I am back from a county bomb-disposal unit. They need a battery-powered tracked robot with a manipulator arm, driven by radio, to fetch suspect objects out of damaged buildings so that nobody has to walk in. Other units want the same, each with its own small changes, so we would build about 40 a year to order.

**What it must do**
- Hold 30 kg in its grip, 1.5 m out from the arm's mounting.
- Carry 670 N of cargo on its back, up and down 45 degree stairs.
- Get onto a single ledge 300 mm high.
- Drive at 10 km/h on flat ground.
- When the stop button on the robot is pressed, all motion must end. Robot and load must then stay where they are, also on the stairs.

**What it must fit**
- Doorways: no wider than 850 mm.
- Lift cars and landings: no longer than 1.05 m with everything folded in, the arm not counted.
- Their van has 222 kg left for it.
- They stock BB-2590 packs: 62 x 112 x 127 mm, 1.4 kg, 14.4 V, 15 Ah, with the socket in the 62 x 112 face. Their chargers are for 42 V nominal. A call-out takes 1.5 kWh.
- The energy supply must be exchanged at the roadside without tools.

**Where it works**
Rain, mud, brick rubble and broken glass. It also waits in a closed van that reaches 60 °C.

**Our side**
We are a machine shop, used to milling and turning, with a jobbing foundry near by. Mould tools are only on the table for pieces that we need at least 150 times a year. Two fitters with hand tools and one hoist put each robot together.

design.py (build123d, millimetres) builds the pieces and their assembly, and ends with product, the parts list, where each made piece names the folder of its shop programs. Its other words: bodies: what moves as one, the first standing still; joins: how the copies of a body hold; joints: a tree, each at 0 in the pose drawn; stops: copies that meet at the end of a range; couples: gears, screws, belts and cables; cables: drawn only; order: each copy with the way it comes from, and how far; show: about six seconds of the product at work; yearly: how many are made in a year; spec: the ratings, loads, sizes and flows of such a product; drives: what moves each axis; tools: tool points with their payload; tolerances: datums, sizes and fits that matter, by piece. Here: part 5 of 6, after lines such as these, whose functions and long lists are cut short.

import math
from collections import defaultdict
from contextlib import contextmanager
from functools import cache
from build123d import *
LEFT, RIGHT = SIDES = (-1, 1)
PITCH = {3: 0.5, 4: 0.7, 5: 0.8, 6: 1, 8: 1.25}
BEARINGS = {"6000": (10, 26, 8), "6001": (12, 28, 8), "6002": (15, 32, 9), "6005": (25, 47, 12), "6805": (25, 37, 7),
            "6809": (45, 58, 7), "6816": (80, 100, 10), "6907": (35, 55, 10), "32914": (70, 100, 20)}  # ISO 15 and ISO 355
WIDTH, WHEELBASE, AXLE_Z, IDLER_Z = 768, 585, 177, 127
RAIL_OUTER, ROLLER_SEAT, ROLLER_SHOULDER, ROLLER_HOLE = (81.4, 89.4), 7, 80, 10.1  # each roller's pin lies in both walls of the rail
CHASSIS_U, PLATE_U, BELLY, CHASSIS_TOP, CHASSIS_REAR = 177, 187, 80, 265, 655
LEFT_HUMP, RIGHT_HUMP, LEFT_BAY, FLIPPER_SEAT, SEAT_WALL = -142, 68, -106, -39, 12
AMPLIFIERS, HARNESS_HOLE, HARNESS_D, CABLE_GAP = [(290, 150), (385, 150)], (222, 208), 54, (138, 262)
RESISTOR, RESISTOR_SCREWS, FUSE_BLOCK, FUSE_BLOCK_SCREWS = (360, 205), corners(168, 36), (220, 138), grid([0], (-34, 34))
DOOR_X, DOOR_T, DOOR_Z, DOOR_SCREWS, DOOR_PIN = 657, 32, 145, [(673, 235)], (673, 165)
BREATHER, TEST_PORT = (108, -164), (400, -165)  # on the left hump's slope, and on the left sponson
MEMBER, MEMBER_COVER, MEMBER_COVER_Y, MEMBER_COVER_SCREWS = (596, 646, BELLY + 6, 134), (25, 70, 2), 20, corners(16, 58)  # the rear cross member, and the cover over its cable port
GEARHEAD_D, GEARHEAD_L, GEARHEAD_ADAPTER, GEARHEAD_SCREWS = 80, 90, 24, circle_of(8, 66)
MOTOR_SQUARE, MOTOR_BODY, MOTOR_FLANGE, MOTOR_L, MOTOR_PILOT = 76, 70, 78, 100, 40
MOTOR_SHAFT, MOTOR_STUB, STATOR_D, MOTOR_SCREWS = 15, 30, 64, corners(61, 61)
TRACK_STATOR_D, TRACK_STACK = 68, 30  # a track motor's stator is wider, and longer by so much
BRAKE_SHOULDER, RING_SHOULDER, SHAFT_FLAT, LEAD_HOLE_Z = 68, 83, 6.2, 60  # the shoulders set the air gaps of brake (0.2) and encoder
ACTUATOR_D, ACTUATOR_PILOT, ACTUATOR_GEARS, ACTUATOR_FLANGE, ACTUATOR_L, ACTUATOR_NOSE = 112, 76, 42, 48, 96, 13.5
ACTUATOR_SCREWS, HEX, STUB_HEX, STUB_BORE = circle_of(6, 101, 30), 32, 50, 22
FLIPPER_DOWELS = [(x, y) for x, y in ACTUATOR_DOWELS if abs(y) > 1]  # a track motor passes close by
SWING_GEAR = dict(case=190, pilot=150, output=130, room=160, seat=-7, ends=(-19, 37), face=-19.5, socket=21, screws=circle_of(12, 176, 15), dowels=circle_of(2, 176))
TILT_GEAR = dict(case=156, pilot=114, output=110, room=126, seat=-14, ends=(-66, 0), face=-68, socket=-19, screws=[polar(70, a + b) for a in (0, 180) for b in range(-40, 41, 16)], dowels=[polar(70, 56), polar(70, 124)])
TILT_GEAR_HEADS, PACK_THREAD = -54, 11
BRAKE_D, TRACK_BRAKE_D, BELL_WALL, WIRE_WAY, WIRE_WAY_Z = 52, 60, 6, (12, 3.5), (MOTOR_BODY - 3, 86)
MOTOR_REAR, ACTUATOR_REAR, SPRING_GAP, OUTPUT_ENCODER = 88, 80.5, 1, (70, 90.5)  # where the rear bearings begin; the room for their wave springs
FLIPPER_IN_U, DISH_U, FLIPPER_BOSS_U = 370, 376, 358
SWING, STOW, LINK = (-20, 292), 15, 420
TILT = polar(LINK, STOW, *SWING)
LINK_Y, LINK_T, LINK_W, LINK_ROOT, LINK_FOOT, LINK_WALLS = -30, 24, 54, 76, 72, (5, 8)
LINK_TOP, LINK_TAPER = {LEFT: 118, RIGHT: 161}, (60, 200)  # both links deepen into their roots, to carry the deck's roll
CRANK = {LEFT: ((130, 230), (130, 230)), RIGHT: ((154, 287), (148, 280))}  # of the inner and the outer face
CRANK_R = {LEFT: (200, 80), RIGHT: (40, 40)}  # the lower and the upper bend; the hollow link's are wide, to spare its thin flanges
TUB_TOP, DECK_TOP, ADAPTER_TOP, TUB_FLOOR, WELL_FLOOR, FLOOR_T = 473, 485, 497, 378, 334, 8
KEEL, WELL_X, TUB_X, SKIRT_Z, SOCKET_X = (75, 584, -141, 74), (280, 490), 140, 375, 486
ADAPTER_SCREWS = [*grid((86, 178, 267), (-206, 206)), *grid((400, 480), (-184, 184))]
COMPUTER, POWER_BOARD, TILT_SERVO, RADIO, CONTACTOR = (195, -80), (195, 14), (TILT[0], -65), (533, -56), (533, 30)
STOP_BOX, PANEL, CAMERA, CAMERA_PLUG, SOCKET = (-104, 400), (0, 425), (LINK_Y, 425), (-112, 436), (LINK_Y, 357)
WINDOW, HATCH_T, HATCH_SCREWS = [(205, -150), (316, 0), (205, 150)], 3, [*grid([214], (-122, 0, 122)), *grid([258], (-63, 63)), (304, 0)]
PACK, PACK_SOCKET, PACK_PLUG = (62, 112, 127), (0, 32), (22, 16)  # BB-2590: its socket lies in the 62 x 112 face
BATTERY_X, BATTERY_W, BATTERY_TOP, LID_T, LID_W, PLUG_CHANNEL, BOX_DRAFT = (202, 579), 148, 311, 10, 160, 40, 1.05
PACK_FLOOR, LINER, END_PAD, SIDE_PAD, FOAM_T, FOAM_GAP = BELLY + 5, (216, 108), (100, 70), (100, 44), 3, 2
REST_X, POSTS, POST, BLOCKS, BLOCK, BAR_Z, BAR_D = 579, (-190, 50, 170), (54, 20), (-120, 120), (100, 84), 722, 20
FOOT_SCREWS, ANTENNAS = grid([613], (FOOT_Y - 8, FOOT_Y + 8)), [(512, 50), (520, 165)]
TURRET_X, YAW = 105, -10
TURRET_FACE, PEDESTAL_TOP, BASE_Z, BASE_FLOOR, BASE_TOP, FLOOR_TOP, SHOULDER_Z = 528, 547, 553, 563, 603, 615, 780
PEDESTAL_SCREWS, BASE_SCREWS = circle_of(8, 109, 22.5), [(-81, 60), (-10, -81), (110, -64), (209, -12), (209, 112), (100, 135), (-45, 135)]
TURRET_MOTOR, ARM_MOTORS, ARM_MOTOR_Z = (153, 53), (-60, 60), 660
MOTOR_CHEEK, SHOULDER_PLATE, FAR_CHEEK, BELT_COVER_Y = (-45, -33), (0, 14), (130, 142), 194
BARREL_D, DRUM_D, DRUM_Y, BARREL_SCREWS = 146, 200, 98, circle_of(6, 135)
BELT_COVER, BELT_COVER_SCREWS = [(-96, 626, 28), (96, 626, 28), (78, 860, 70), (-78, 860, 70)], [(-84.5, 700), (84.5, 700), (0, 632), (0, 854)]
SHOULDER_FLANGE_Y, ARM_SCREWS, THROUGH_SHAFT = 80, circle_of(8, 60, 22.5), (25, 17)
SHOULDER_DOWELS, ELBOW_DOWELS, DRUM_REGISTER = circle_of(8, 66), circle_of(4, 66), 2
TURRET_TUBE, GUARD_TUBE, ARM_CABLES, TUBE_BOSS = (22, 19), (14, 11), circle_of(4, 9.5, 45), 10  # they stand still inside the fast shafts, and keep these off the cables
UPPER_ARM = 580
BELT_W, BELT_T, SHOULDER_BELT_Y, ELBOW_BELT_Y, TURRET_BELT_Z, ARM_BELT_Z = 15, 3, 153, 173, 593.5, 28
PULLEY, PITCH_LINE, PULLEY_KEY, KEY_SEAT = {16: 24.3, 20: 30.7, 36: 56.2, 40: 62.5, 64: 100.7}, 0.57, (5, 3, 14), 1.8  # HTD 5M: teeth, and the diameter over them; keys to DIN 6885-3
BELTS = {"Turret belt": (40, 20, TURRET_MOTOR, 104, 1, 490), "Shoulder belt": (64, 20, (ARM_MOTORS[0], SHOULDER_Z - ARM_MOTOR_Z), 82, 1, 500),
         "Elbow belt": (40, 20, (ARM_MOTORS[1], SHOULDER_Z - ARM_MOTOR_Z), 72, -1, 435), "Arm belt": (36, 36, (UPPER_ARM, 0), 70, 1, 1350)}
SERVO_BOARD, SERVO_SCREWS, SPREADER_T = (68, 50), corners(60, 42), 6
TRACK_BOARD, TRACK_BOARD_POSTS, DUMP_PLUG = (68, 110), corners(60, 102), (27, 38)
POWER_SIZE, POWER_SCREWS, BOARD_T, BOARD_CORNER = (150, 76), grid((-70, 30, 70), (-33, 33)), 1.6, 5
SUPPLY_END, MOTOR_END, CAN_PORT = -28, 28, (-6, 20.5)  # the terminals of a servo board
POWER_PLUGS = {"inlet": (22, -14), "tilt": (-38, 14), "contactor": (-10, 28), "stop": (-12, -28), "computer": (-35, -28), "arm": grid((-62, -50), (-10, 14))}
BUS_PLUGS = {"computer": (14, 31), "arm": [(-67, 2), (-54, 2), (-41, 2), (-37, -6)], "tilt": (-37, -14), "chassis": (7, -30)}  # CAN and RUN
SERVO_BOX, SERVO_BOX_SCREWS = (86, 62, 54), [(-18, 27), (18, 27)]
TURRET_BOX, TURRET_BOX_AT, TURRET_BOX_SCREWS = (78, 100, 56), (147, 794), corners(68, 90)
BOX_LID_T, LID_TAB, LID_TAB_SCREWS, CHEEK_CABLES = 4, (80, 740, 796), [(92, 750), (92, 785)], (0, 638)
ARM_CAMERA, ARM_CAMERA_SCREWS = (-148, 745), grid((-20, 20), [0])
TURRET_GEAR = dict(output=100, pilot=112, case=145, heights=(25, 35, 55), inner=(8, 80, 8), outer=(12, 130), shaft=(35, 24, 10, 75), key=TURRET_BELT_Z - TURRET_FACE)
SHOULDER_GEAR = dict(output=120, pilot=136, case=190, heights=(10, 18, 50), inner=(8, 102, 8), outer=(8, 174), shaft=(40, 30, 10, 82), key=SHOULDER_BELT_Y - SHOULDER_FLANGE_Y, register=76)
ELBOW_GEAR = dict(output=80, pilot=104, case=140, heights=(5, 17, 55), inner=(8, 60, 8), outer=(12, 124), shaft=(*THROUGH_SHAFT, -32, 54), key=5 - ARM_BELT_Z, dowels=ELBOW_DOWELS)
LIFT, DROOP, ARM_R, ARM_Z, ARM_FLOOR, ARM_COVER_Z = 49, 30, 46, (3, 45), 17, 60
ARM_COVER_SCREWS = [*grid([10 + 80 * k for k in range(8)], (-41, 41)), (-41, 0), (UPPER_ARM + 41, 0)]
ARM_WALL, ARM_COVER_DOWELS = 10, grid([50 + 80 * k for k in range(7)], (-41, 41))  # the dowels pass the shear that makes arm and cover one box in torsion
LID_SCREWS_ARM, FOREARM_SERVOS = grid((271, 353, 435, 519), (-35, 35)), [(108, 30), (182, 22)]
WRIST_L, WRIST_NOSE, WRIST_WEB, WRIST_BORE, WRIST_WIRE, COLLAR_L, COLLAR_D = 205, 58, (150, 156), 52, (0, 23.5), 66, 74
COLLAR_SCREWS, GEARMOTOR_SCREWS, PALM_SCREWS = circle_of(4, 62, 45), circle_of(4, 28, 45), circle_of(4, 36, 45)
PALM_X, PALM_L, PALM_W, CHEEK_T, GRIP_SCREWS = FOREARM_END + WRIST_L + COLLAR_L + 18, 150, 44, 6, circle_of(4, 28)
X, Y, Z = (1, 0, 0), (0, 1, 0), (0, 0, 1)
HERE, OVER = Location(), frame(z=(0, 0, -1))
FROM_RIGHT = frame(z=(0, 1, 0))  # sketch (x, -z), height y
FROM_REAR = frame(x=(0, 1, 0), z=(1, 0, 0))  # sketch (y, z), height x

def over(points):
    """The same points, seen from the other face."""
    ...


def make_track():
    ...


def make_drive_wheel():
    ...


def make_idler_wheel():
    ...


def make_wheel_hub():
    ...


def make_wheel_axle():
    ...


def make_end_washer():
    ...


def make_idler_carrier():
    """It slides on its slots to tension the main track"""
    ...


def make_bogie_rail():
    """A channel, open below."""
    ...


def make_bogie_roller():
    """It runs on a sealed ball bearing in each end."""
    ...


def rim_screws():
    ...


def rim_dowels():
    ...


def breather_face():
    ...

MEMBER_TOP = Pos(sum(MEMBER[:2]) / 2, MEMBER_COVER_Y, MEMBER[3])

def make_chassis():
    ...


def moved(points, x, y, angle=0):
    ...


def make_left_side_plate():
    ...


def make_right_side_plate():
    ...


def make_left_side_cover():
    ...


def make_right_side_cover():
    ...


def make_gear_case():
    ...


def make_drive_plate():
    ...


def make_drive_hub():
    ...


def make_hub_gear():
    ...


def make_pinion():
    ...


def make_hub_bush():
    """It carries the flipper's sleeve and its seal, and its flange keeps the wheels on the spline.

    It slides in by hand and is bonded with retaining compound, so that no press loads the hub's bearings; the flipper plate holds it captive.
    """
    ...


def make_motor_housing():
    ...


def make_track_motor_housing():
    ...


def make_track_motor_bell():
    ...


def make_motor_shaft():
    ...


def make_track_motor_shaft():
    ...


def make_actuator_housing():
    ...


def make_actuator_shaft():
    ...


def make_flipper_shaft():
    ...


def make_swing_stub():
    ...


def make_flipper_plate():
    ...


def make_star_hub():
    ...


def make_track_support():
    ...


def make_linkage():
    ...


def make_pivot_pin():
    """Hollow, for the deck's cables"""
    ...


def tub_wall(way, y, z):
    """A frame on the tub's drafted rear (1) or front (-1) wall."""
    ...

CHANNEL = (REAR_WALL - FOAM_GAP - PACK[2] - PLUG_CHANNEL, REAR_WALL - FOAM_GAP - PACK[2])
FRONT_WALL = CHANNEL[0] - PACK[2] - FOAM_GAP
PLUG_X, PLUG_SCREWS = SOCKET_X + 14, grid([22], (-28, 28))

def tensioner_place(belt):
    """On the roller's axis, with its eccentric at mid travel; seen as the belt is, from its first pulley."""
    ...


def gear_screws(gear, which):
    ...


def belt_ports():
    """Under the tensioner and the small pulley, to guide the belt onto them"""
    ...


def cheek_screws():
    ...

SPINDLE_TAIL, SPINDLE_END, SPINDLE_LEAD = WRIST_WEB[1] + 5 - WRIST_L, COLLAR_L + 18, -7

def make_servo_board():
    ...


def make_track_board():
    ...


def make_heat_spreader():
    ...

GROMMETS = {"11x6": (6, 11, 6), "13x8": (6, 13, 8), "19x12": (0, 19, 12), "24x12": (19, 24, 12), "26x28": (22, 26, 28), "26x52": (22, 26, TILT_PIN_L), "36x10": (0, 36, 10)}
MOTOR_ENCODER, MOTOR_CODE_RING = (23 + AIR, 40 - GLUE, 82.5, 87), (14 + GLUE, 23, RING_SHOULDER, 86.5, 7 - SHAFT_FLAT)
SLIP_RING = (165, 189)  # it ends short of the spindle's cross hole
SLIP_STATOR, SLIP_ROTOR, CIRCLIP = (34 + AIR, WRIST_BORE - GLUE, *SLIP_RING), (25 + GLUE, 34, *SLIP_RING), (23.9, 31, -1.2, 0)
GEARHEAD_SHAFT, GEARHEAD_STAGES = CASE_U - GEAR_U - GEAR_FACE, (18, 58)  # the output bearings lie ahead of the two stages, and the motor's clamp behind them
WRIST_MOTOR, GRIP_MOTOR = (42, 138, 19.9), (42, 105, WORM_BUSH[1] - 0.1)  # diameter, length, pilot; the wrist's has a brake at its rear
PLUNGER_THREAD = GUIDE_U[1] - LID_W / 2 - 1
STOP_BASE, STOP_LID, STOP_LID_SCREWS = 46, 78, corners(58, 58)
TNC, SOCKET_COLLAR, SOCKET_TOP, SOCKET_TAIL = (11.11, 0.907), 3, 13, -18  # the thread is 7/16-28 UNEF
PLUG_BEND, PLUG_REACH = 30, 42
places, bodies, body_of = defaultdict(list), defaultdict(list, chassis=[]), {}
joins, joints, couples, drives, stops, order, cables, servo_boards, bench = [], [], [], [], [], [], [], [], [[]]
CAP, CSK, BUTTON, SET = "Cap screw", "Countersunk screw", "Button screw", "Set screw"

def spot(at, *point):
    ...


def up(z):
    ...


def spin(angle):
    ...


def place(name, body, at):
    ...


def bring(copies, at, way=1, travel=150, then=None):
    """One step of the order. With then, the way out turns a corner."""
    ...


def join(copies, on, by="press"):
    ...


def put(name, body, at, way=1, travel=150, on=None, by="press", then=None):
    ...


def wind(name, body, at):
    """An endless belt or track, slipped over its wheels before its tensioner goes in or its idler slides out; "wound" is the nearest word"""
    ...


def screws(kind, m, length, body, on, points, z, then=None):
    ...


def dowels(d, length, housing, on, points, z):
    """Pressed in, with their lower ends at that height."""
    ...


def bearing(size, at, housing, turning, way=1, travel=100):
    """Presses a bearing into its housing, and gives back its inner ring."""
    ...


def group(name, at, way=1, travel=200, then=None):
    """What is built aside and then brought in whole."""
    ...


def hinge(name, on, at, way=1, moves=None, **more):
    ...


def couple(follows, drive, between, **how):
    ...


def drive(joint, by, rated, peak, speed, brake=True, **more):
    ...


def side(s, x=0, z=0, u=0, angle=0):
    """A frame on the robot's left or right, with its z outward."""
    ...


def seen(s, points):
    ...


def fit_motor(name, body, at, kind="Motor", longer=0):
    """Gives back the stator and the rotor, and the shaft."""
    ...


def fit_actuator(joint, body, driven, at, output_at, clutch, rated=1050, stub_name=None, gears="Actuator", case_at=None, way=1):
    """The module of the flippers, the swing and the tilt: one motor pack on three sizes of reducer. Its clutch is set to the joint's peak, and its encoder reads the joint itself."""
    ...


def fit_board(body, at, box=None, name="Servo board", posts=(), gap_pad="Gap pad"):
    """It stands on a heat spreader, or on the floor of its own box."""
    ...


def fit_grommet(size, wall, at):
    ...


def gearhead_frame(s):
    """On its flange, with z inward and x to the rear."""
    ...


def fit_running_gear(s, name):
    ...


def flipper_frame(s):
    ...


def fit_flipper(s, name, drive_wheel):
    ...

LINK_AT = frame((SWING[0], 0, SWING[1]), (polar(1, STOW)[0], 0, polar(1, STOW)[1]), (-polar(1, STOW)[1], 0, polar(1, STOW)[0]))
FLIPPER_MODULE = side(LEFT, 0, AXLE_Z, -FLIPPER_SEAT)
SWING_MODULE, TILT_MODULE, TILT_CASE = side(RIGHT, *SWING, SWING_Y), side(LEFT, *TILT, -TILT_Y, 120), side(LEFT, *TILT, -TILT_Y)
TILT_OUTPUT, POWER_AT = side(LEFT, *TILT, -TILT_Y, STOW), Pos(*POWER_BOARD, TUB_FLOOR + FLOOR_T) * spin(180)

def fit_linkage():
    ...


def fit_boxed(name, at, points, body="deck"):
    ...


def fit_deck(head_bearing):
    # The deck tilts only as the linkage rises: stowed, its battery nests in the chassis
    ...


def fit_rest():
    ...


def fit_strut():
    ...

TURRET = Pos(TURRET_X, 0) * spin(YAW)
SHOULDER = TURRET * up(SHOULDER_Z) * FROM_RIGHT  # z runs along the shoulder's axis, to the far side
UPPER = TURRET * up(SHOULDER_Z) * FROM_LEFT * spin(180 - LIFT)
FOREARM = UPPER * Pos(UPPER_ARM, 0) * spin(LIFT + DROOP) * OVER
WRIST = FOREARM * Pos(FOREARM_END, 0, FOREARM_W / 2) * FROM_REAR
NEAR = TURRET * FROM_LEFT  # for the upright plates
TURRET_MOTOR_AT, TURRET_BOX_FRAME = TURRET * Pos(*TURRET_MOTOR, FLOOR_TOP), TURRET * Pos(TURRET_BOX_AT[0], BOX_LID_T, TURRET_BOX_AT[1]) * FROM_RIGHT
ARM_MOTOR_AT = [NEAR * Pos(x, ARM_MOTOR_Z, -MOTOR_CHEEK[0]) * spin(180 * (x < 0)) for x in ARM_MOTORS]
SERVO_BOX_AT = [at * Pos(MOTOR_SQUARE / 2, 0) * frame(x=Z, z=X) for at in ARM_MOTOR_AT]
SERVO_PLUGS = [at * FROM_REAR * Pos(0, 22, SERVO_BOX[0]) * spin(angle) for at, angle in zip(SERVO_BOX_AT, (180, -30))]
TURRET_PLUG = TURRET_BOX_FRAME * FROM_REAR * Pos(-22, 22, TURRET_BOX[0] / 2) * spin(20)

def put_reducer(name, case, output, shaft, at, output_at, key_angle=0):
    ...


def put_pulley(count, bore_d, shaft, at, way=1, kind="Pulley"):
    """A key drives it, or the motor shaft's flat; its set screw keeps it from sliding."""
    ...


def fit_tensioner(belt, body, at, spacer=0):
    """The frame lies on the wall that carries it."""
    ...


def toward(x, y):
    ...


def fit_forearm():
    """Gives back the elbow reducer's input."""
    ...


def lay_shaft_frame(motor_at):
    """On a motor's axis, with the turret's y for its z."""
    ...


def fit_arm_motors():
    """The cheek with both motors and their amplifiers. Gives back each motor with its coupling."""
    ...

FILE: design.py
def fit_shoulder():
    """The turret's floor with all that stands on it. Gives back the turret motor's pulley, and the elbow motor's."""
    hinge("shoulder", "turret", SHOULDER, moves="upper arm", range=[-55, 120])
    hinge("shoulder input", "turret", SHOULDER)
    guard = put("Turret tube", "turret", TURRET, on=put("Turret floor", "turret", TURRET))
    fit_grommet("19x12", guard, TURRET * up(FLOOR_TOP))
    motor, shaft = fit_motor("turret", "turret", TURRET_MOTOR_AT)
    fit_grommet("11x6", f"Motor housing-{len(places['Motor housing'])}", TURRET_MOTOR_AT * FROM_REAR * Pos(0, 60, MOTOR_SQUARE / 2))
    pinion = put_pulley(20, MOTOR_SHAFT, shaft, TURRET_MOTOR_AT * up(TURRET_BELT_Z - FLOOR_TOP), -1, "Open pulley")
    drive("turret", motor, 280, 800, 45)
    arm_at = SHOULDER * spin(180 + LIFT)
    with group("shoulder gear", TURRET, travel=300):
        _, output, wave = put_reducer("Shoulder", "turret", "upper arm", "shoulder input", SHOULDER * up(SHOULDER_FLANGE_Y), arm_at * up(SHOULDER_FLANGE_Y))
        axle = put("Shoulder shaft", "upper arm", arm_at, -1)
        screws(CAP, 8, 25, "upper arm", arm_at * OVER, gear_screws(SHOULDER_GEAR, "inner"), 12 - SHOULDER_FLANGE_Y)
        dowels(6, 24, axle, arm_at * OVER, SHOULDER_DOWELS, ARM_Z[0] + 2 - 12)
        put("Shoulder drum", "turret", SHOULDER, -1)
        far = put("Far cheek", "turret", NEAR, -1)
        screws(CAP, 6, 50, "turret", SHOULDER, gear_screws(SHOULDER_GEAR, "outer"), FAR_CHEEK[1] - 6.5)
        with group("shoulder plate", NEAR):
            near = put("Shoulder plate", "turret", NEAR)
            join([bearing("6816", SHOULDER * up(SHOULDER_PLATE[1] - 10), near, "upper arm")], axle)
            put("Arm camera", "turret", NEAR * Pos(*ARM_CAMERA, -SHOULDER_PLATE[1]), -1)
            screws(CSK, 4, 20, "turret", NEAR, moved(ARM_CAMERA_SCREWS, *ARM_CAMERA), -SHOULDER_PLATE[0])
        screws(CSK, 6, 25, "turret", NEAR, moved(BARREL_SCREWS, 0, SHOULDER_Z), -SHOULDER_PLATE[0])
    couple("shoulder input", "shoulder", [wave, output], ratio=-160, unit=True)
    motors = fit_arm_motors()
    screws(CSK, 6, 25, "turret", TURRET * OVER, over(cheek_screws()), -BASE_TOP)
    pinions = []
    for (_, coupling), at, y in zip(motors, ARM_MOTOR_AT, (SHOULDER_BELT_Y, ELBOW_BELT_Y)):
        along, rotor = lay_shaft_frame(at), body_of[coupling]
        lay_shaft = put("Drive shaft", rotor, along, travel=260, on=coupling, by="clamp")
        join([bearing("6002", along * up(FAR_CHEEK[1] - 9), far, rotor)], lay_shaft)
        pinions.append(put_pulley(20, MOTOR_SHAFT, lay_shaft, along * up(y)))
    wheel = put_pulley(64, SHOULDER_GEAR["shaft"][0], wave, SHOULDER * up(SHOULDER_BELT_Y))
    belt = wind("Shoulder belt", "turret", SHOULDER * up(SHOULDER_BELT_Y) * toward(*BELTS["Shoulder belt"][2]))
    fit_tensioner("Shoulder belt", "turret", SHOULDER * up(FAR_CHEEK[1]) * tensioner_place("Shoulder belt"))
    couple("shoulder rotor", "shoulder input", [pinions[0], wheel], belt=belt)
    drive("shoulder", motors[0][0], 750, 1150, 25)
    drive("elbow", motors[1][0], 450, 650, 30, **{"with": "shoulder"})
    with group("turret amplifier", NEAR, travel=10, then=(250, 60, 0)):
        box = put("Turret box", "turret", TURRET_BOX_FRAME)
        fit_grommet("13x8", box, TURRET_BOX_FRAME * FROM_RIGHT * Pos(0, -22, TURRET_BOX[1] / 2))
        fit_board("turret", TURRET_BOX_FRAME * up(TURRET_BOX[2] - 14) * spin(90) * OVER, box)
        put("Angle plug", "turret", TURRET_PLUG)
        put("Turret box lid", "turret", NEAR)
        screws(CSK, 4, 12, "turret", NEAR, moved(TURRET_BOX_SCREWS, *TURRET_BOX_AT), 0)
    screws(CSK, 4, 12, "turret", NEAR, LID_TAB_SCREWS, 0)
    return pinion, pinions[1]

def fit_arm():
    # One turn, not endless: the camera's cable loops from the deck to the turret
    hinge("turret", "deck", TURRET * up(PEDESTAL_TOP), range=[-180 - YAW, 180 - YAW])
    hinge("turret input", "turret", TURRET * up(PEDESTAL_TOP))
    hinge("elbow shaft", "upper arm", SHOULDER)
    with group("arm", HERE, travel=100):
        base = put("Turret base", "turret", TURRET)
        _, output, wave = put_reducer("Turret", "turret", "deck", "turret input", TURRET * up(TURRET_FACE), TURRET * up(TURRET_FACE), -90)
        screws(CAP, 6, 30, "turret", TURRET, gear_screws(TURRET_GEAR, "outer"), TURRET_FACE + TURRET_GEAR["heights"][2])
        put("Pedestal", "deck", TURRET, -1)
        screws(CAP, 8, 25, "deck", TURRET * OVER, gear_screws(TURRET_GEAR, "inner"), 12 - TURRET_FACE)
        wheel = put_pulley(40, TURRET_GEAR["shaft"][0], wave, TURRET * up(TURRET_BELT_Z) * spin(-90))
        belt = wind("Turret belt", "turret", TURRET * up(TURRET_BELT_Z) * toward(*TURRET_MOTOR))
        with group("shoulder", TURRET):
            pinion, elbow_pinion = fit_shoulder()
        couple("turret input", "turret", [wave, output], ratio=160, unit=True)
        couple("turret rotor", "turret input", [pinion, wheel], belt=belt)
        screws(CAP, 6, 50, "turret", TURRET * OVER, over(BASE_SCREWS), -BASE_Z - 10)
        fit_tensioner("Turret belt", "turret", TURRET * up(BASE_TOP) * tensioner_place("Turret belt") * Rot(0, 180, 0))
        for port in belt_ports():
            fit_grommet("36x10", base, TURRET * Pos(*port, BASE_Z) * OVER)

        with group("upper arm", UPPER):  # the elbow's dowels are pressed in on the bench, and slide into the reducer's output
            arm = put("Upper arm", "upper arm", UPPER)
            dowels(6, 24, arm, UPPER * Pos(UPPER_ARM, 0) * OVER, ELBOW_DOWELS, -ARM_FLOOR)
        screws(CAP, 8, 20, "upper arm", UPPER, ARM_SCREWS, ARM_FLOOR - 6.5)
        near = bearing("6805", UPPER * up(ARM_FLOOR - 7), arm, "elbow shaft")
        elbow_input = fit_forearm()
        screws(CAP, 8, 20, "upper arm", UPPER, moved(ARM_SCREWS, UPPER_ARM, 0), ARM_FLOOR - 6.5)
        shaft_at = UPPER * spin(-90) * OVER
        shaft = put("Elbow shaft", "elbow shaft", shaft_at, travel=300)
        pulleys = [put_pulley(36, THROUGH_SHAFT[0], on, UPPER * Pos(x, 0, ARM_BELT_Z) * spin(angle)) for x, angle, on in ((0, -90, shaft), (UPPER_ARM, 90, elbow_input))]
        couple("elbow shaft", "elbow input", pulleys, belt=wind("Arm belt", "upper arm", UPPER * up(ARM_BELT_Z)))
        fit_tensioner("Arm belt", "upper arm", UPPER * up(ARM_FLOOR) * tensioner_place("Arm belt"))
        dowels(6, 18, arm, UPPER, ARM_COVER_DOWELS, ARM_Z[1] - 10)
        put("Arm cover", "upper arm", UPPER)
        screws(CAP, 3, 16, "upper arm", UPPER, ARM_COVER_SCREWS, ARM_COVER_Z - 5)
        wheel = put_pulley(40, THROUGH_SHAFT[0], shaft, shaft_at * up(ELBOW_BELT_Y))
        belt = wind("Elbow belt", "turret", SHOULDER * up(ELBOW_BELT_Y) * toward(*BELTS["Elbow belt"][2]))
        fit_tensioner("Elbow belt", "turret", SHOULDER * up(FAR_CHEEK[1]) * tensioner_place("Elbow belt"), ELBOW_BELT_Y - SHOULDER_BELT_Y)
        couple("elbow rotor", "elbow shaft", [elbow_pinion, wheel], belt=belt)
        with group("belt cover", SHOULDER, travel=260):
            cover = put("Belt cover", "turret", NEAR)
            join([near, bearing("6805", SHOULDER * up(BELT_COVER_Y - 10), cover, "elbow shaft", -1)], shaft)
            fit_grommet("11x6", put("Shoulder tube", "turret", SHOULDER, travel=260, on=cover), SHOULDER * up(BELT_COVER_Y + TUBE_BOSS))
        screws(CAP, 5, 60, "turret", NEAR * OVER, over(BELT_COVER_SCREWS), BELT_COVER_Y)


def fit_robot():
    chassis = put("Chassis", "chassis", HERE)
    put("Breather", "chassis", breather_face(), travel=30)
    put("Test cap", "chassis", Pos(*TEST_PORT, CHASSIS_TOP), travel=30)
    put("Member cover", "chassis", MEMBER_TOP, travel=30)
    screws(BUTTON, 3, 8, "chassis", MEMBER_TOP, MEMBER_COVER_SCREWS, MEMBER_COVER[2])
    hinge("flippers", "chassis", side(RIGHT, 0, AXLE_Z))
    dowels(8, 20, chassis, side(LEFT, 0, AXLE_Z, -FLIPPER_SEAT), FLIPPER_DOWELS, -8)
    fit_actuator("flippers", "chassis", "flippers", FLIPPER_MODULE, flipper_frame(LEFT) * up(-FLIPPER_SEAT), 700, 400)
    screws(CAP, 6, 60, "chassis", FLIPPER_MODULE, ACTUATOR_SCREWS, ACTUATOR_FLANGE)
    head_bearing = fit_linkage()
    for s, name in zip(SIDES, ("Left", "Right")):
        dowels(6, 20, chassis, side(s), seen(s, rim_dowels()), CHASSIS_U - 10)
        with group(f"{name.lower()} side plate", side(s)):
            wall = put(f"{name} side plate", "chassis", side(s))
            fit_boxed("Dump resistor", side(s, *RESISTOR, CHASSIS_U) * OVER, RESISTOR_SCREWS, "chassis")
        screws(CSK, 6, 20, "chassis", side(s), seen(s, rim_screws()), PLATE_U)
        dowels(6, 18, wall, side(s), seen(s, [DOOR_PIN]), PLATE_U - 18)
    wheels = [fit_running_gear(s, name) for s, name in zip(SIDES, ("left", "right"))]
    put("Flipper shaft", "flippers", flipper_frame(LEFT) * up(-DISH_U), travel=800)
    for s, name, wheel in zip(SIDES, ("left", "right"), wheels):
        fit_flipper(s, name, wheel)
    fit_deck(head_bearing)
    put("Rear door", "chassis", FROM_REAR * up(DOOR_X), Y, 30, then=(0, 0, 200))
    for s in SIDES:
        screws(CSK, 6, 20, "chassis", side(s), seen(s, DOOR_SCREWS), PLATE_U)
    with group("payload", HERE):
        put("Adapter", "deck", HERE)
        fit_rest()
        fit_arm()
        screws(CSK, 6, 25, "deck", TURRET * OVER, PEDESTAL_SCREWS, -DECK_TOP)
    screws(CAP, 8, 16, "deck", HERE, ADAPTER_SCREWS, ADAPTER_TOP - 6)
    # The arm's leads are plugged in through the hatch; the turret is slewed off it for the driver
    put("Deck hatch", "deck", HERE, travel=20, then=(200, 0, 0))
    screws(CSK, 4, 12, "deck", HERE, HATCH_SCREWS, DECK_TOP + HATCH_T)
    fit_strut()
    bring([place("Antenna", "deck", Pos(*at, DECK_TOP)) for at in ANTENNAS], HERE)
    order.extend(bench.pop())


fit_robot()


# ---------------------------------------------------------------- cables
# Rails
#   42 V (50.4 V full), 60 A, and 100 A for seconds: nine packs (3 in series, 3 in parallel), each on its own plug -> two cores of 16 mm2 -> keyed blind-mate connector -> fuse 100 A and contactor
#     -> fuse 80 A at the contactor -> two cores of 16 mm2 down the left link -> fuse block under the left side cover
#          -> 50 A and 2 x 6 mm2 to each track board; 25 A and 2 x 2.5 mm2 to the flippers' and to the swing's board
#     -> fuse 50 A at the contactor -> 2 x 6 mm2 -> power board -> fuses of 20 A (tilt, shoulder) and 15 A (turret, elbow, forearm) -> the other six boards
#     The charge and shore inlet on the user panel joins the battery's side of the contactor by 2 x 6 mm2, through a blocking diode and a fuse of 40 A at the contactor:
#     its contacts are dead. It charges the packs in place, or raises the deck over a flat battery.
#   FEED, 42 V: battery's side of the contactor -> fuse 5 A there -> main switch -> power board
#   12 V, 3 A: made on the power board from FEED -> computer, radio, both cameras, user panel
#     -> the stop button's first contact -> the contactor's coil -> the power board's switch
#   RUN, 42 V, 0.7 A: FEED -> diode -> fuse 2 A -> the stop button's second contact -> the power board's six bus plugs -> beside the CAN pair to all ten boards
#   CAN: computer -> power board -> out and back to each of the arm's four branches and to the tilt -> down the left link -> the chassis' four boards in turn; 120 ohm at both ends
#   On each board, from RUN: 12 V for the gates of bridge and brake; 5 V, 0.15 A for the encoder, the Hall sensors, the processor and the CAN bus
#     and from the 42 V: pulsed to 24 V, 0.5 A (tracks 0.7 A) for the brake
# The main switch has two poles, wired to the contactor's block: one breaks FEED, the other the coil's lead.
# On the computer's START the power board charges the drives' 6.4 mF from FEED through 22 ohm (2.3 A, 0.4 s). Its comparator lets the contactor close only above 92% of FEED,
#   so the step is 40 A at most. The computer reads the 42 V: if it stays up without START, the contactor has welded.
# The stop button opens the contactor and takes RUN away: no bridge can switch, and all brakes close, also while rolling motors keep the 42 V alive.
# Above 54 V each track board dumps what its motor gives back into a resistor of 1.5 ohm and 500 W, behind a fuse of 20 A; its chopper feeds on the 42 V itself.
#   The resistor's thermal switch lies in that board's RUN lead: the brake closes, the board falls silent, and the computer drops START.
# Each motor's lead holds its three phases, its brake's pair and its sensors' wires:
#   track motors (34 A, 71 A peak, 3 x 6 mm2): track boards under the side covers       flipper and swing actuators (25 A): servo boards under the side covers
#   tilt actuator (25 A): board in the tub's well                      turret, shoulder, elbow motors (30 A): the boards in their boxes
#   wrist gear motor (3 A): front board in the forearm                 gripper gear motor (3 A): rear board in the forearm, through the slip ring
# Every joint knows its angle at power-up: the motors' encoders count turns without a battery, and the actuators' sit past their clutches.
# The servo motors give 0.13 N m an ampere; above 6.5 km/h the track drives weaken their field. The power board's lamp is for service, with the hatch off.
# Each harness is drawn as one round cable, without its branches to the single packs and plugs, its ties and its slack
def run(body, at, *points):
    return [(body, Vector(spot(at, *point))) for point in points]


def cable(d, *runs):
    """A cable along straight legs, bent round each corner."""
    stops = [stop for part in runs for stop in part]
    legs = [b[1] - a[1] for a, b in zip(stops, stops[1:])]
    knot = lambda body, point, leg: [body, [round(v, 2) for v in point], [round(v, 3) for v in leg.normalized()]]
    through = [knot(*stops[0], legs[0])]
    for (body, corner), before, after in zip(stops[1:], legs, legs[1:]):
        reach = min(3.2 * d * math.tan(math.radians(before.get_angle(after)) / 2) + 1, 0.48 * before.length, 0.48 * after.length)
        through += [knot(body, corner - before.normalized() * reach, before), knot(body, corner + after.normalized() * reach, after)]
    cables.append({"d": d, "finish": "black rubber", "through": [*through, knot(*stops[-1], legs[-1])]})


BOARD_TOP = SPREADER_T + BOARD_T


def terminal(body, at, x, y, rise):
    """From a board's terminal straight up."""
    return run(body, at, (x, y, BOARD_TOP), (x, y, BOARD_TOP + rise))


def lay_deck_cables():
    deck = lambda *points: run("deck", HERE, *points)
    power, tilt = POWER_AT, Pos(*TILT_SERVO, WELL_FLOOR + FLOOR_T)
    lid = BATTERY_TOP + 3.5
    channel, nose = sum(CHANNEL) / 2, FRONT_WALL + FOAM_GAP - PACK[0] / 2
    for way in SIDES:  # plus and minus
        y = LINK_Y + 4.5 * way
        cable(8, deck((CHANNEL[0] + 8, LINK_Y + way * PACK[0] / 2, 184), (channel, y, 250), (channel, y, lid), (PLUG_X + 8, y, lid), (PLUG_X + 20, y, BATTERY_TOP + LID_T - 3)))
        cable(8, deck((SOCKET_X - 12, y, SOCKET[1]), (450, y, SOCKET[1]), (450, y + 6, 405), (468, y + 56, 405), (511, y + 56, 405)))
    cable(6, deck((nose, LINK_Y + PACK_SOCKET[1] - PACK_PLUG[0] / 2, 302), (nose + 8, LINK_Y + 9, 305), (nose + 26, LINK_Y + 9, lid), (CHANNEL[0] + 8, LINK_Y + 9, lid), (CHANNEL[0] + 8, LINK_Y + 20, 285)))
    cable(10, deck((511, 36, 424), (478, 30, 424), (450, -14, 458), (300, -14, 458)), terminal("deck", power, *POWER_PLUGS["inlet"], 62)[::-1])
    cable(5, deck((511, 48, 394), (480, 44, 394), (462, 12, 464), (290, 12, 464)), terminal("deck", power, *POWER_PLUGS["contactor"], 50)[::-1])
    cable(5, run("deck", tub_wall(1, *STOP_BOX), (0, 0, 30), (0, 0, -80)), deck((440, -104, 455), (290, -50, 455)), terminal("deck", power, *POWER_PLUGS["stop"], 45)[::-1])
    cable(5, run("deck", tub_wall(1, *PANEL), (0, 0, -12), (0, 0, -70)), deck((480, -60, 440), (290, -75, 430), (254, -75, 430)))
    cable(10, run("deck", tub_wall(1, *PANEL), (6, 0, -12)), deck((CONTACTOR[0] + 22, 12, PANEL[1])))
    cable(4, run("deck", tub_wall(-1, *CAMERA), (0, 0, -10), (0, 0, -30)), deck((115, -60, 425), (136, -60, 425)))
    cable(4, run("deck", tub_wall(-1, *CAMERA_PLUG), (0, 0, -8), (0, 0, -30)), deck((118, -100, 425), (136, -100, 425)))
    cable(4, deck((190, -60, 438), (190, -60, 460)), terminal("deck", power, *POWER_PLUGS["computer"], 66)[::-1])
    cable(4, deck((254, -60, 432), (280, -60, 432), (300, -62, 445), (470, -70, 425), (480, -70, 412), (502, -70, 412)))
    (x, y), (far_x, far_y), tail = *ANTENNAS, DECK_TOP + SOCKET_TAIL
    cable(3, deck((515, -40, 422), (515, -40, 456), (x, y - 14, 456), (x, y, tail)))
    cable(3, deck((far_x + 21, -40, 422), (far_x + 21, -40, 458), (far_x + 21, 30, TUB_TOP - 3), (far_x + 21, 150, TUB_TOP - 3), (far_x + 10, far_y, 450), (far_x, far_y, tail)))
    cable(5, terminal("deck", power, *POWER_PLUGS["tilt"], 35), deck((300, 10, 428), (310, -60, 385)), terminal("deck", tilt, SUPPLY_END, 0, 32)[::-1])
    cable(5, terminal("deck", tilt, MOTOR_END, 0, 32), deck((440, -60, 400), (440, -44, 440), (400, -24, 466)), run("deck", TILT_MODULE, (68, 0, 58), (41, 0, 58)))
    # CAN and RUN
    cable(3, deck((220, -50, 438), (220, -50, 452)), terminal("deck", power, *BUS_PLUGS["computer"], 44)[::-1])
    cable(3, terminal("deck", power, *BUS_PLUGS["tilt"], 50), deck((300, -30, 446), (322, -56, 372), (360, -56, 372)), terminal("deck", tilt, *CAN_PORT, 22)[:1])
    for bus, supply in zip(BUS_PLUGS["arm"], POWER_PLUGS["arm"]):  # each joins the jacket of its supply cable
        cable(2.5, terminal("deck", power, *bus, 26), terminal("deck", power, *supply, 26)[1:], terminal("deck", power, *supply, 12)[1:])
    # Down the left link into the chassis: plus, minus, and CAN with RUN
    head, foot = LINK_Y - LINK_TOP[LEFT] - LINK_T / 2 - 1, LINK_Y - LINK_FOOT - LINK_T / 2
    (x0, x1), ease = CRANK[LEFT][0], CRANK_R[LEFT][0] / 10
    bends = [(x1, head + 1), (x0 + ease, foot + ease * (head - foot) / (x1 - x0)), (x0 - ease, foot)]
    block, (hole_x, hole_z) = side(LEFT, *FUSE_BLOCK, PLATE_U), HARNESS_HOLE
    starts = [deck((511, y, 440), (478, y - 8, 440), (455, y - 60, z)) for y, z in ((10, 432), (20, 446))] + [terminal("deck", power, *BUS_PLUGS["chassis"], 60) + deck((300, -46, 460))]
    ends = [run("chassis", block, (x, 22, 62), (x, 22, 34)) for x in (-16, -6)] + [terminal("chassis", side(LEFT, *AMPLIFIERS[0], PLATE_U), *CAN_PORT, 50)[::-1]]
    for d, (a, b), u, start, end in zip((8, 8, 4), ((3, -5), (3, 5), (-6, 0)), (153.5, 162, 168.5), starts, ends):
        cable(d, start, deck((TILT[0] + a, -62, TILT[1] + 30 + 2 * b), (TILT[0] + a, -84, TILT[1] + b)),
              run("linkage", LINK_AT, (LINK + a, head, b), *[(x, y, 2 * b) for x, y in bends], (-a, foot, b)),
              run("chassis", side(LEFT), (SWING[0] - a, SWING[1] + b, 166), (60, 306, u), (*CABLE_GAP, u), (170, 216, u), (hole_x - 12 + b, hole_z + b + 2 * a - 6, u), (hole_x - 12 + b, hole_z + b + 2 * a - 6, 249)), end)
    # Up through the turret
    for (x, y), at, plug, way in zip(ARM_CABLES, POWER_PLUGS["arm"], (TURRET_PLUG, None, *SERVO_PLUGS), ARM_CABLE_WAYS):
        rise = terminal("deck", power, *at, 52) + run("deck", TURRET, (x, y, 446), (x, y, TURRET_FACE - 10)) + run("turret", TURRET, (x, y, 640), *way)
        if plug:
            cable(6, rise, run("turret", plug, (PLUG_REACH + 30, 0, PLUG_BEND), (PLUG_REACH, 0, PLUG_BEND)))
        else:
            cable(6, rise, run("upper arm", UPPER, (0, 0, 50), (UPPER_ARM, 0, 50)), run("forearm", FOREARM, (0, 0, 67.5)), terminal("forearm", FOREARM * Pos(*FOREARM_SERVOS[0], 12), SUPPLY_END, -6, 47)[::-1])
    # The payload socket's lead loops up to the rear rest
    cable(5, run("deck", tub_wall(1, *PANEL), (34, 0, 20), (34, 0, 85)), deck((672, 60, 500), (640, 80, 535), (REST_X + POST[0] / 2, 100, 535)))
    # The loop from the deck's front edge to the arm's camera
    cable(6, run("deck", tub_wall(-1, *CAMERA_PLUG), (PLUG_REACH, 0, PLUG_BEND), (PLUG_REACH + 40, 0, PLUG_BEND)), deck((20, -200, 520)),
          run("turret", TURRET, (-80, -110, 600), (-170, -30, 600), (ARM_CAMERA[0], 38, 660), (ARM_CAMERA[0], 38, ARM_CAMERA[1] - 24)))


ARM_CABLE_WAYS = [[(10, 104, 636), (230, 104, 636)], [(-5, 110, 640), (-135, 110, 640), (-135, 245, 700), (0, 245, SHOULDER_Z)],
                  [(-5, -70, 638), (-20, -110, 596), (-90, -150, 560)], [(5, -70, 638), (20, -110, 596), (50, -150, 570)]]


def lay_chassis_cables():
    x, z = HARNESS_HOLE
    through = lambda s, dx, dz, *more: [("chassis", Vector(px, s * u, pz)) for px, pz, u in ((x + dx, z + dz, 250), (x + dx, z + dz, 132), *more)]
    boards, block = {s: [side(s, *at, PLATE_U) for at in AMPLIFIERS] for s in SIDES}, side(LEFT, *FUSE_BLOCK, PLATE_U)
    fused = lambda dx, dy, rise: run("chassis", block, (dx, dy, 34), (dx, dy, rise))
    rear_way = lambda s, dx, dz, across_at: through(s, dx, dz, (560, 130, 132), (*across_at, 132))
    for s in SIDES:
        front, rear = boards[s]
        cable(6, run("chassis", side(s, *RESISTOR, CHASSIS_U), (-78, 0, -14), (-100, 0, -14)), run("chassis", HERE, (x + 19, s * 163, z), (x + 19, s * 240, z)), terminal("chassis", front, *DUMP_PLUG, 46)[::-1])
        motor = gearhead_frame(s) * up(GEARHEAD_L + TRACK_STACK + LEAD_HOLE_Z)
        lead = run("chassis", motor, (28, 0, 0), (MOTOR_SQUARE / 2 + 12, 0, 0), (MOTOR_SQUARE / 2 + 12, 0, -165))
        cable(12, lead, through(s, 4, 16)[::-1], terminal("chassis", front, MOTOR_END, 0, 56)[::-1])
        cable(3, terminal("chassis", front, *CAN_PORT, 28), terminal("chassis", rear, *CAN_PORT, 28)[::-1])
    cable(10, fused(14, 8, 64), terminal("chassis", boards[LEFT][0], SUPPLY_END, 0, 56)[::-1])
    cable(6, fused(14, -16, 70), terminal("chassis", boards[LEFT][1], SUPPLY_END, 0, 62)[::-1])
    # Through the rear cross member to the right side
    for d, start, offset, across_at, end in ((10, fused(0, 4, 63), (6, -15), (614, 108), terminal("chassis", boards[RIGHT][0], SUPPLY_END, 0, 56)),
                                             (6, fused(-12, -12, 70), (-6, -19), (626, 116), terminal("chassis", boards[RIGHT][1], SUPPLY_END, 0, 62)),
                                             (3, terminal("chassis", boards[LEFT][1], *CAN_PORT, 40), (15, -9), (628, 102), terminal("chassis", boards[RIGHT][0], *CAN_PORT, 40))):
        cable(d, start, rear_way(LEFT, *offset, across_at), rear_way(RIGHT, *offset, across_at)[::-1], end[::-1])
    cable(6, terminal("chassis", boards[LEFT][1], MOTOR_END, 0, 60), through(LEFT, 6, 0, (150, 160, 125), (100, 160, 100)), run("chassis", FLIPPER_MODULE, (64, 0, 58), (41, 0, 58)))
    cable(6, terminal("chassis", boards[RIGHT][1], MOTOR_END, 0, 60), through(RIGHT, 6, 0, (170, 222, 140), (110, 250, 145)), run("chassis", SWING_MODULE, (75, 0, 58), (41, 0, 58)))


def lay_arm_cables():
    for motor_at, box_at, plug in zip(ARM_MOTOR_AT, SERVO_BOX_AT, SERVO_PLUGS):
        board = box_at * Pos(SERVO_BOX[0] / 2, 0, SERVO_BOX[2] - 14 + SPREADER_T) * OVER
        cable(6, run("turret", motor_at, (28, 0, 60), (MOTOR_SQUARE / 2 + 8, 0, 60)), terminal("turret", board, MOTOR_END, 10, 12)[::-1])
        cable(5, run("turret", plug, (0, 0, -8), (0, 0, -20)), terminal("turret", board, SUPPLY_END, -8, 22)[::-1])
    board = TURRET_BOX_FRAME * up(TURRET_BOX[2] - 14 + SPREADER_T) * spin(90) * OVER
    cable(6, run("turret", TURRET_MOTOR_AT, (28, 0, 60), (58, 0, 60), (58, -14, 112)), run("turret", TURRET_BOX_FRAME, (0, 68, 22), (0, 34, 22)), terminal("turret", board, MOTOR_END, 0, 1)[:1])
    cable(5, run("turret", TURRET_PLUG, (0, 0, -8)), terminal("turret", board, SUPPLY_END, 0, 18)[::-1])
    rear, front = [FOREARM * Pos(*at, 12) for at in FOREARM_SERVOS]
    tube = lambda y, z: run("forearm", FOREARM, (235, y, 60), (290, y, 60), (470, y, z))
    cable(5, terminal("forearm", rear, SUPPLY_END, 8, 34), terminal("forearm", front, SUPPLY_END, 8, 34)[::-1])
    cable(5, terminal("forearm", front, MOTOR_END, 0, 38), tube(-3, 34), run("forearm", WRIST, (-3, -2, WRIST_WEB[0] - WRIST_MOTOR[1])))
    cable(3.5, terminal("forearm", rear, MOTOR_END, 0, 40), tube(4, 43), run("forearm", WRIST, (0, 5, -3), (*WRIST_WIRE, 7), (*WRIST_WIRE, SLIP_STATOR[2])))
    cable(3.5, run("hand", WRIST * up(WRIST_L), (15, 0, SLIP_RING[1] - WRIST_L), (17, 0, SPINDLE_LEAD), (0, 0, SPINDLE_LEAD), (0, 0, SPINDLE_END + PALM_L - 10 - GRIP_MOTOR[1])))


def lay_bus_pairs():
    """The CAN and RUN wires leave the jacket of each supply cable above its plug."""
    (x, y), high = CAN_PORT, BOARD_T + 14
    for body, at in servo_boards:
        cable(2, run(body, at, (x, y, BOARD_T + 4), (x, y, high), (x, 0, high), (SUPPLY_END, 0, high)))


def lay_sensor_leads():
    """Within each module, the encoder's wires go on from the brake's terminals."""
    for kind, brake in (("Motor", BRAKE_D), ("Track motor", TRACK_BRAKE_D)):
        x, z = brake / 2 + 1.2, sum(MOTOR_ENCODER[2:]) / 2
        for k, at in enumerate(places[f"{kind} bell"], 1):
            for y in (-2, 2):
                cable(1.4, run(body_of[f"{kind} bell-{k}"], at, (x, y, MOTOR_BODY), (x, y, z), (MOTOR_ENCODER[1] / 2, y, z)))
    for k, at in enumerate(places["Actuator housing"], 1):
        cable(2, run(body_of[f"Actuator housing-{k}"], at, (43, 0, 60), (43, 0, ACTUATOR_L - 3), (OUTPUT_ENCODER[0] / 2, 0, ACTUATOR_L - 3)))


lay_bus_pairs()
lay_sensor_leads()
lay_deck_cables()
lay_chassis_cables()
lay_arm_cables()


# ---------------------------------------------------------------- pieces
ALUMINIUM, CASTING, STEEL, STAINLESS, ACETAL = "aluminium 6061-T6", "aluminium A356", "alloy steel 42CrMo4", "stainless steel 303", "acetal (POM)"
TAN, BARE, BLACK = "#cdb48c paint", "aluminium", "black plastic"
MADE = {
    (CASTING, TAN): ["Chassis", "Linkage", "Tub", "Battery box"],
    (ALUMINIUM, TAN): ["Left side plate", "Right side plate", "Rear door", "Drive plate", "Idler carrier", "Bogie rail", "Flipper plate", "Tip bracket", "Link cap", "Tub cover", "Deck plate", "Deck hatch", "Battery lid", "Link seat", "Member cover"],
    (ALUMINIUM, BARE): ["Wheel hub", "Gear case", "Motor housing", "Track motor housing", "Motor bell", "Track motor bell", "Actuator housing", "Deck rest", "Adapter", "Rest post", "Rest block", "Rest bar", "Rest fork", "Rest lever", "Rest strut", "Rest foot",
                        "Pedestal", "Turret floor", "Motor cheek", "Shoulder plate", "Far cheek", "Shoulder drum", "Servo box", "Turret box", "Turret box lid", "Upper arm", "Forearm", "Root lid", "Forearm lid",
                        "Tube strap", "Wrist block", "Wrist housing", "Palm", "Palm cheek", "Worm block", "Finger", "Heat spreader"],
    (ALUMINIUM, "black paint"): ["Turret base", "Wrist collar", "Arm cover", "Belt cover"],
    (ALUMINIUM, "black anodised aluminium"): ["Battery guide"],
    (STEEL, "blackened steel"): ["End washer", "Drive hub", "Hub gear", "Pinion", "Motor shaft", "Track motor shaft", "Actuator shaft", "Flipper shaft", "Pivot stub", "Swing stub", "Shoulder shaft", "Drive shaft", "Elbow shaft", "Worm"],
    (STEEL, "#54402f paint"): ["Star hub"],
    (STAINLESS, "stainless steel"): ["Wheel axle", "Pivot pin", "Tilt pin"],
    ("stainless steel 304", "stainless steel"): ["Turret tube", "Shoulder tube", "Elbow tube"],
    ("stainless steel 420", "stainless steel"): ["Wrist spindle"],
    ("phosphor bronze", "bronze"): ["Hub bush", "Worm wheel"],
    (ACETAL, "#e4e1cf plastic"): ["Bogie roller", "Track support"],
    (ACETAL, BLACK): ["Rest blade"],
    ("PA6-GF30", "#e4e1cf plastic"): ["Drive wheel", "Idler wheel"],
    ("PA12", TAN): ["Left side cover", "Right side cover"],
    ("PA12", BLACK): ["Elbow cap"],
    ("rubber NR", "#d6c29a rubber"): ["Track"],
    ("rubber NBR", "black rubber"): ["Jaw pad", "Link pad", "Battery bumper"],
    ("foam", "black foam"): ["Battery liner", "Battery pad", "Battery side pad"],
    ("FR4", "green"): ["Servo board", "Track board", "Power board"],
}
pieces = {name: {"folder": name.lower().replace(" ", "_"), "material": material, "finish": finish} for (material, finish), names in MADE.items() for name in names}


def female(points, m, z0, z1):
    return [{"male": False, "d": m, "pitch": PITCH[m], "from": [x, y, z0], "to": [x, y, z1]} for x, y in points]


def male(d, pitch, z0, z1):
    return [{"male": True, "d": d, "pitch": pitch, "from": [0, 0, z0], "to": [0, 0, z1]}]


def buy(what, parts, finish="steel", threads=None):
    """One bought unit: its parts with their grams, and the threads of each."""
    for name, grams in parts.items():
        pieces[name] = {"bought": what, "grams": grams, "finish": finish[name] if isinstance(finish, dict) else finish}
        if name in (threads or {}):
            pieces[name]["threads"] = threads[name]


STANDARDS = {CAP: "ISO4762", CSK: "ISO10642", BUTTON: "ISO7380", SET: "ISO4026", "Dowel": "ISO2338", "Washer": "ISO7089"}
for name in places:
    kind, _, size = name.rpartition(" ")
    if kind in STANDARDS:
        pieces[name] = {"bought": f"{STANDARDS[kind]} {size}", "finish": "blackened steel"}
for size, grams in {"6001": 22, "6002": 30, "6005": 78, "6805": 22, "6809": 40, "6816": 150, "6907": 74}.items():
    buy(f"BEARING {size}" if BEARINGS[size][0] <= 25 else f"ball bearing {size}-2RS", {f"Bearing {size} inner ring": round(0.4 * grams), f"Bearing {size} outer ring": round(0.6 * grams)})
for name in places:
    if "T bore" in name:
        d, shaft = PULLEY[int(name[-11:-9])], int(name[-2:])
        buy(f"timing {name[name.index('ulley') - 1:].lower()}, HTD 5M x 15, {'one flange' if 'Open' in name else 'two flanges'}", {name: round(d ** 2 / 32)}, BARE, {name: [{"male": False, "d": 5, "pitch": PITCH[5], "from": [0, d / 2, 0], "to": [0, shaft / 2 - (shaft == MOTOR_SHAFT), 0]}]})

for name, (*_, length) in BELTS.items():
    buy(f"timing belt HTD {length}-5M-15", {name: round(length / 18)}, "black rubber")
buy("ball bearing 6000-2RS with a wide inner ring", {"Bearing 6000 inner ring": 8, "Bearing 6000 outer ring": 12})
buy("tapered roller bearing 32914", {"Bearing 32914 inner ring": 175, "Bearing 32914 outer ring": 315})
buy("shim ring 88x100x0.5, chosen from a set", {"Hub shim": 7})
buy("circlip DIN 471 32x1.5", {"Tilt circlip": 4})
buy("self-locking flange nut ISO 7043 M5", {"Flange nut": 2}, threads={"Flange nut": female([(0, 0)], 5, 0, 6)})
buy("endless aramid cord ply on nylon facing, 2052 x 84 x 1.5, 56 cords, 75 kN", {"Track cord": 330}, "#d6c29a rubber")
buy("parallel key DIN 6885-3 A 5x3x14", {"Pulley key": 2})
for size, grams in (("6001", 0.6), ("6809", 1.2)):
    buy(f"wave spring for a {BEARINGS[size][1]} mm bearing, 0.3 thick, 2.5 high", {f"Wave spring {size}": grams})
    pieces[f"Wave spring {size}"]["flexible"] = True
buy("eccentric belt tensioner with a 16T roller, HTD 5M x 15", {"Tensioner stud": 26, "Tensioner roller": 18})
buy("spacer 5.2x16x20", {"Tensioner spacer": 10}, BARE)
buy("flanged bronze bush ISO 2795 14x18x10", {"Worm bush": 8}, "bronze")
buy("self-adhesive thermal gap pad 22x26x3", {"Gap pad": 5}, "#8fa3b8 rubber")
buy("self-adhesive thermal gap pad 36x48x3", {"Track gap pad": 15}, "#8fa3b8 rubber")
for name, gear, kind, grams in (("Turret", TURRET_GEAR, "cycloidal", (1650, 2600, 290)), ("Shoulder", SHOULDER_GEAR, "strain wave", (3900, 3460, 340)), ("Elbow", ELBOW_GEAR, "cycloidal", (3300, 1830, 200))):
    output = f"{name} reducer output"
    buy(f"hollow {kind} reducer {gear['case']} mm, 160:1, with roller output bearings and seals", dict(zip((f"{name} reducer case", output, f"{name} reducer input"), grams)),
        threads={output: female(gear_screws(gear, "inner"), gear["inner"][2], 0, 18)})
buy("shoulder screw ISO 7379 10x80 M8", {"Shoulder screw": 64}, threads={"Shoulder screw": male(8, PITCH[8], -ROLLER_SHOULDER, -ROLLER_SHOULDER - 13)})
buy("parallel key DIN 6885 A 12x8x18", {"Hub key": 12})
buy("parallel key DIN 6885 B 8x7x20", {"Pinion key": 9})
buy("circlip DIN 471 25x1.2", {"Circlip": 2})
buy("rotary shaft seal 70x85x7 NBR", {"Hub seal": 28}, "black rubber")
buy("rotary shaft seal 45x52x4 NBR", {"Flipper seal": 5}, "black rubber")
for size in GROMMETS:
    buy(f"rubber grommet {size}", {f"Grommet {size}": 4}, "black rubber")
buy("hardened washer ISO 7092 8.4x15x1.6", {"Small washer M8": 1.5}, "blackened steel")
buy("spacer 3.2x6x6", {"Spacer": 1}, BARE)
buy("clamp coupling 15-15, 30x31", {"Coupling": 45}, BARE)
buy("frameless brushless motor 64 mm, 42 V 500 W, 2.1 N m, 6.5 N m peak", {"Motor stator": 640, "Motor rotor": 190}, "copper")
buy("frameless brushless motor 68 mm, 42 V 1 kW, 4.4 N m, 9.2 N m peak", {"Track motor stator": 1220, "Track motor rotor": 410}, "copper")
buy("permanent-magnet holding brake 52 mm, 24 V 12 W, 4.5 N m", {"Motor brake": 170, "Motor brake hub": 25})
buy("permanent-magnet holding brake 60 mm, 24 V 16 W, 7 N m", {"Track motor brake": 240, "Track motor brake hub": 30})
buy("absolute ring encoder 40 mm, 5 V, BiSS, multi-turn without a battery", {"Motor encoder": 12, "Motor encoder ring": 8}, BLACK)
buy("frameless brushless motor 82 mm, 42 V 500 W, 0.85 N m, 1.6 N m peak, with Hall sensors", {"Actuator stator": 380, "Actuator rotor": 150}, "copper")
buy("spring-applied hollow brake 78 mm, 24 V 12 W, 2 N m", {"Actuator brake": 220, "Actuator brake hub": 50})
buy("absolute ring encoder 70 mm, 5 V, BiSS, hexagon bore", {"Actuator encoder": 22, "Actuator encoder ring": 18}, BLACK)
buy("hollow compound planetary gearbox 112 mm, 1700:1, 400 N m, with a slip clutch set to 700 N m, made to order", {"Actuator gear case": 1700, "Actuator gear output": 900, "Actuator gear input": 85})
for name, gear, rating, grams in (("Swing", SWING_GEAR, 3500, (3900, 5500, 85)), ("Tilt", TILT_GEAR, 2000, (4000, 4900, 85))):
    buy(f"hollow cycloidal reducer {gear['case']} mm with a planetary first stage, 1700:1, 1050 N m, {rating} N m momentary, with slip clutch, angular-contact output bearings and seal, made to order",
        dict(zip((f"{name} gear case", f"{name} gear output", f"{name} gear input"), grams)), threads={f"{name} gear case": female(ACTUATOR_SCREWS, 6, ACTUATOR_GEARS, ACTUATOR_GEARS - PACK_THREAD)})
buy("two-stage planetary gearbox 80 mm, 20:1, 120 N m, 190 N m peak, on tapered roller bearings for 4.5 kN", {"Gearhead case": 1450, "Gearhead output": 1040, "Gearhead input": 110},
    threads={"Gearhead case": female(GEARHEAD_SCREWS, 5, 0, 12) + female(MOTOR_SCREWS, 5, GEARHEAD_L, GEARHEAD_L - 15), "Gearhead output": female([(0, 0)], 8, GEARHEAD_SHAFT, GEARHEAD_SHAFT + 16)})
buy("brushless planetary gear motor 42 mm, 42 V 50 W, 15 N m, with multi-turn absolute encoder and a 24 V holding brake for 22 N m at the output", {"Wrist gearmotor": 840, "Wrist gearmotor output": 40}, threads={"Wrist gearmotor": female(GEARMOTOR_SCREWS, 3, 0, -8)})
buy("brushless planetary gear motor 42 mm, 42 V 120 W, 15 N m, with multi-turn absolute encoder", {"Gripper gearmotor": 720, "Gripper gearmotor output": 30}, threads={"Gripper gearmotor": female(GEARMOTOR_SCREWS, 3, 0, -8)})
buy("through-bore slip ring 25x52, 12 ways 3 A", {"Slip ring": 45, "Slip ring rotor": 25}, BLACK)
buy("lithium-ion battery BB-2590, 14.4 V 15 Ah, keyed, with protection and thermistor", {"Battery pack": 1400}, "#4a4d3c plastic")
buy("keyed six-pin plug for BB-2590, low, with side exit", {"Pack plug": 20}, BLACK)
buy("bridge handle 94 mm, polyamide", {"Battery handle": 30}, BLACK)
buy("flat strap handle 112 mm, with end caps", {"Strap handle": 35}, "black rubber")
buy("mini index plunger M8, pin 4 mm", {"Index plunger": 15}, BLACK, {"Index plunger": male(8, PITCH[8], 0, -PLUNGER_THREAD)})
buy("aluminium-clad braking resistor 1.5 ohm, 500 W on a heat sink, 20 kJ pulse, with thermal switch", {"Dump resistor": 480}, BARE)
buy("fuse block 58 V with M6 studs and a minus bar, bolt-down fuses of 50, 50, 25 and 25 A", {"Fuse block": 170}, BLACK)
buy("sealed breather M12 x 1.5, with a membrane under its cap", {"Breather": 25}, BLACK, {"Breather": male(12, 1.5, 0, -10)})
buy("sealing cap M8 for the leak test port", {"Test cap": 4}, "#b8352b plastic", {"Test cap": male(8, PITCH[8], 0, -8)})
buy("keyed blind-mate battery connector 42 V 120 A, plug", {"Battery plug": 90}, BLACK)
buy("keyed blind-mate battery connector 42 V 120 A, floating socket", {"Battery socket": 70}, BLACK)
buy("draw latch, spring clip", {"Draw latch": 60}, "black paint")
buy("embedded computer 12 V 15 W, with CAN, digital and analogue lines, and inertial sensor", {"Computer": 700}, BARE)
buy("radio 2.4 GHz, 12 V 8 W", {"Radio": 380}, BARE)
buy("DC contactor 150 A, coil 12 V, on a block with fuses of 100 A (battery), 80 A (chassis), 50 A (deck), 40 A (inlet) and 5 A (logic feed)", {"Contactor": 540}, BLACK)
buy("panel with two-pole main switch, keyed charge and shore inlet 42 V 40 A behind an ideal diode, and payload socket", {"User panel": 180}, BLACK)
buy("stop button enclosure 70x70, base", {"Stop box": 80}, BLACK, {"Stop box": female(STOP_LID_SCREWS, 4, STOP_BASE, STOP_BASE - 12)})
buy("emergency stop button 22 mm, 2 NC, in its lid", {"Stop box lid": 50, "Stop button": 70}, {"Stop box lid": "#e3c416 plastic", "Stop button": "#d8261c plastic"})
buy("camera 12 V 1 W, M16 mount", {"Drive camera": 60}, BLACK, {"Drive camera": male(16, 1.5, 0, -10)})
buy("zoom camera 12 V 3 W", {"Arm camera": 240}, BARE, {"Arm camera": female(ARM_CAMERA_SCREWS, 4, 0, -9)})
tnc = lambda is_male: {"male": is_male, "d": TNC[0], "pitch": TNC[1], "from": [0, 0, SOCKET_COLLAR], "to": [0, 0, SOCKET_TOP]}
buy("whip antenna 2.4 GHz, TNC plug", {"Antenna": 45}, BLACK, {"Antenna": [tnc(False)]})
buy("sealed TNC bulkhead socket M12 x 1.5, with 0.5 m of coaxial lead and an SMA plug", {"Antenna socket": 30}, "brass", {"Antenna socket": [*male(12, 1.5, 0, -12), tnc(True)]})
buy("sealed right-angle plug and socket M16, keyed, 12 ways 25 A", {"Angle plug": 85}, "brass", {"Angle plug": male(16, 1.5, 0, -8)})

if __name__ == "__main__":
    assembly = Compound(children=[
        *[at * make_chassis() for at in places["Chassis"]],  # Chassis
        *[at * make_actuator_housing() for at in places["Actuator housing"]],  # Actuator housing
        *[at * make_actuator_shaft() for at in places["Actuator shaft"]],  # Actuator shaft
        *[at * make_linkage() for at in places["Linkage"]],  # Linkage
        *[at * make_pivot_pin() for at in places["Pivot pin"]],  # Pivot pin
        *[at * make_swing_stub() for at in places["Swing stub"]],  # Swing stub
        *[at * make_left_side_plate() for at in places["Left side plate"]],  # Left side plate
        *[at * make_right_side_plate() for at in places["Right side plate"]],  # Right side plate
        *[at * make_gear_case() for at in places["Gear case"]],  # Gear case
        *[at * make_pinion() for at in places["Pinion"]],  # Pinion
        *[at * make_end_washer() for at in places["End washer"]],  # End washer
        *[at * make_drive_hub() for at in places["Drive hub"]],  # Drive hub
        *[at * make_hub_gear() for at in places["Hub gear"]],  # Hub gear
        *[at * make_drive_plate() for at in places["Drive plate"]],  # Drive plate
        *[at * make_motor_housing() for at in places["Motor housing"]],  # Motor housing
        *[at * make_motor_shaft() for at in places["Motor shaft"]],  # Motor shaft
        *[at * make_track_motor_housing() for at in places["Track motor housing"]],  # Track motor housing
        *[at * make_track_motor_shaft() for at in places["Track motor shaft"]],  # Track motor shaft
        *[at * make_track_motor_bell() for at in places["Track motor bell"]],  # Track motor bell
        *[at * make_heat_spreader() for at in places["Heat spreader"]],  # Heat spreader
        *[at * make_track_board() for at in places["Track board"]],  # Track board
        *[at * make_servo_board() for at in places["Servo board"]],  # Servo board
        *[at * make_left_side_cover() for at in places["Left side cover"]],  # Left side cover
        *[at * make_bogie_rail() for at in places["Bogie rail"]],  # Bogie rail
        *[at * make_bogie_roller() for at in places["Bogie roller"]],  # Bogie roller
        *[at * make_idler_carrier() for at in places["Idler carrier"]],  # Idler carrier
        *[at * make_wheel_axle() for at in places["Wheel axle"]],  # Wheel axle
        *[at * make_wheel_hub() for at in places["Wheel hub"]],  # Wheel hub
        *[at * make_idler_wheel() for at in places["Idler wheel"]],  # Idler wheel
        *[at * make_drive_wheel() for at in places["Drive wheel"]],  # Drive wheel
        *[at * make_track() for at in places["Track"]],  # Track
        *[at * make_hub_bush() for at in places["Hub bush"]],  # Hub bush
        *[at * make_right_side_cover() for at in places["Right side cover"]],  # Right side cover
        *[at * make_flipper_shaft() for at in places["Flipper shaft"]],  # Flipper shaft
        *[at * make_flipper_plate() for at in places["Flipper plate"]],  # Flipper plate
        *[at * make_star_hub() for at in places["Star hub"]],  # Star hub
        *[at * make_track_support() for at in places["Track support"]],  # Track support
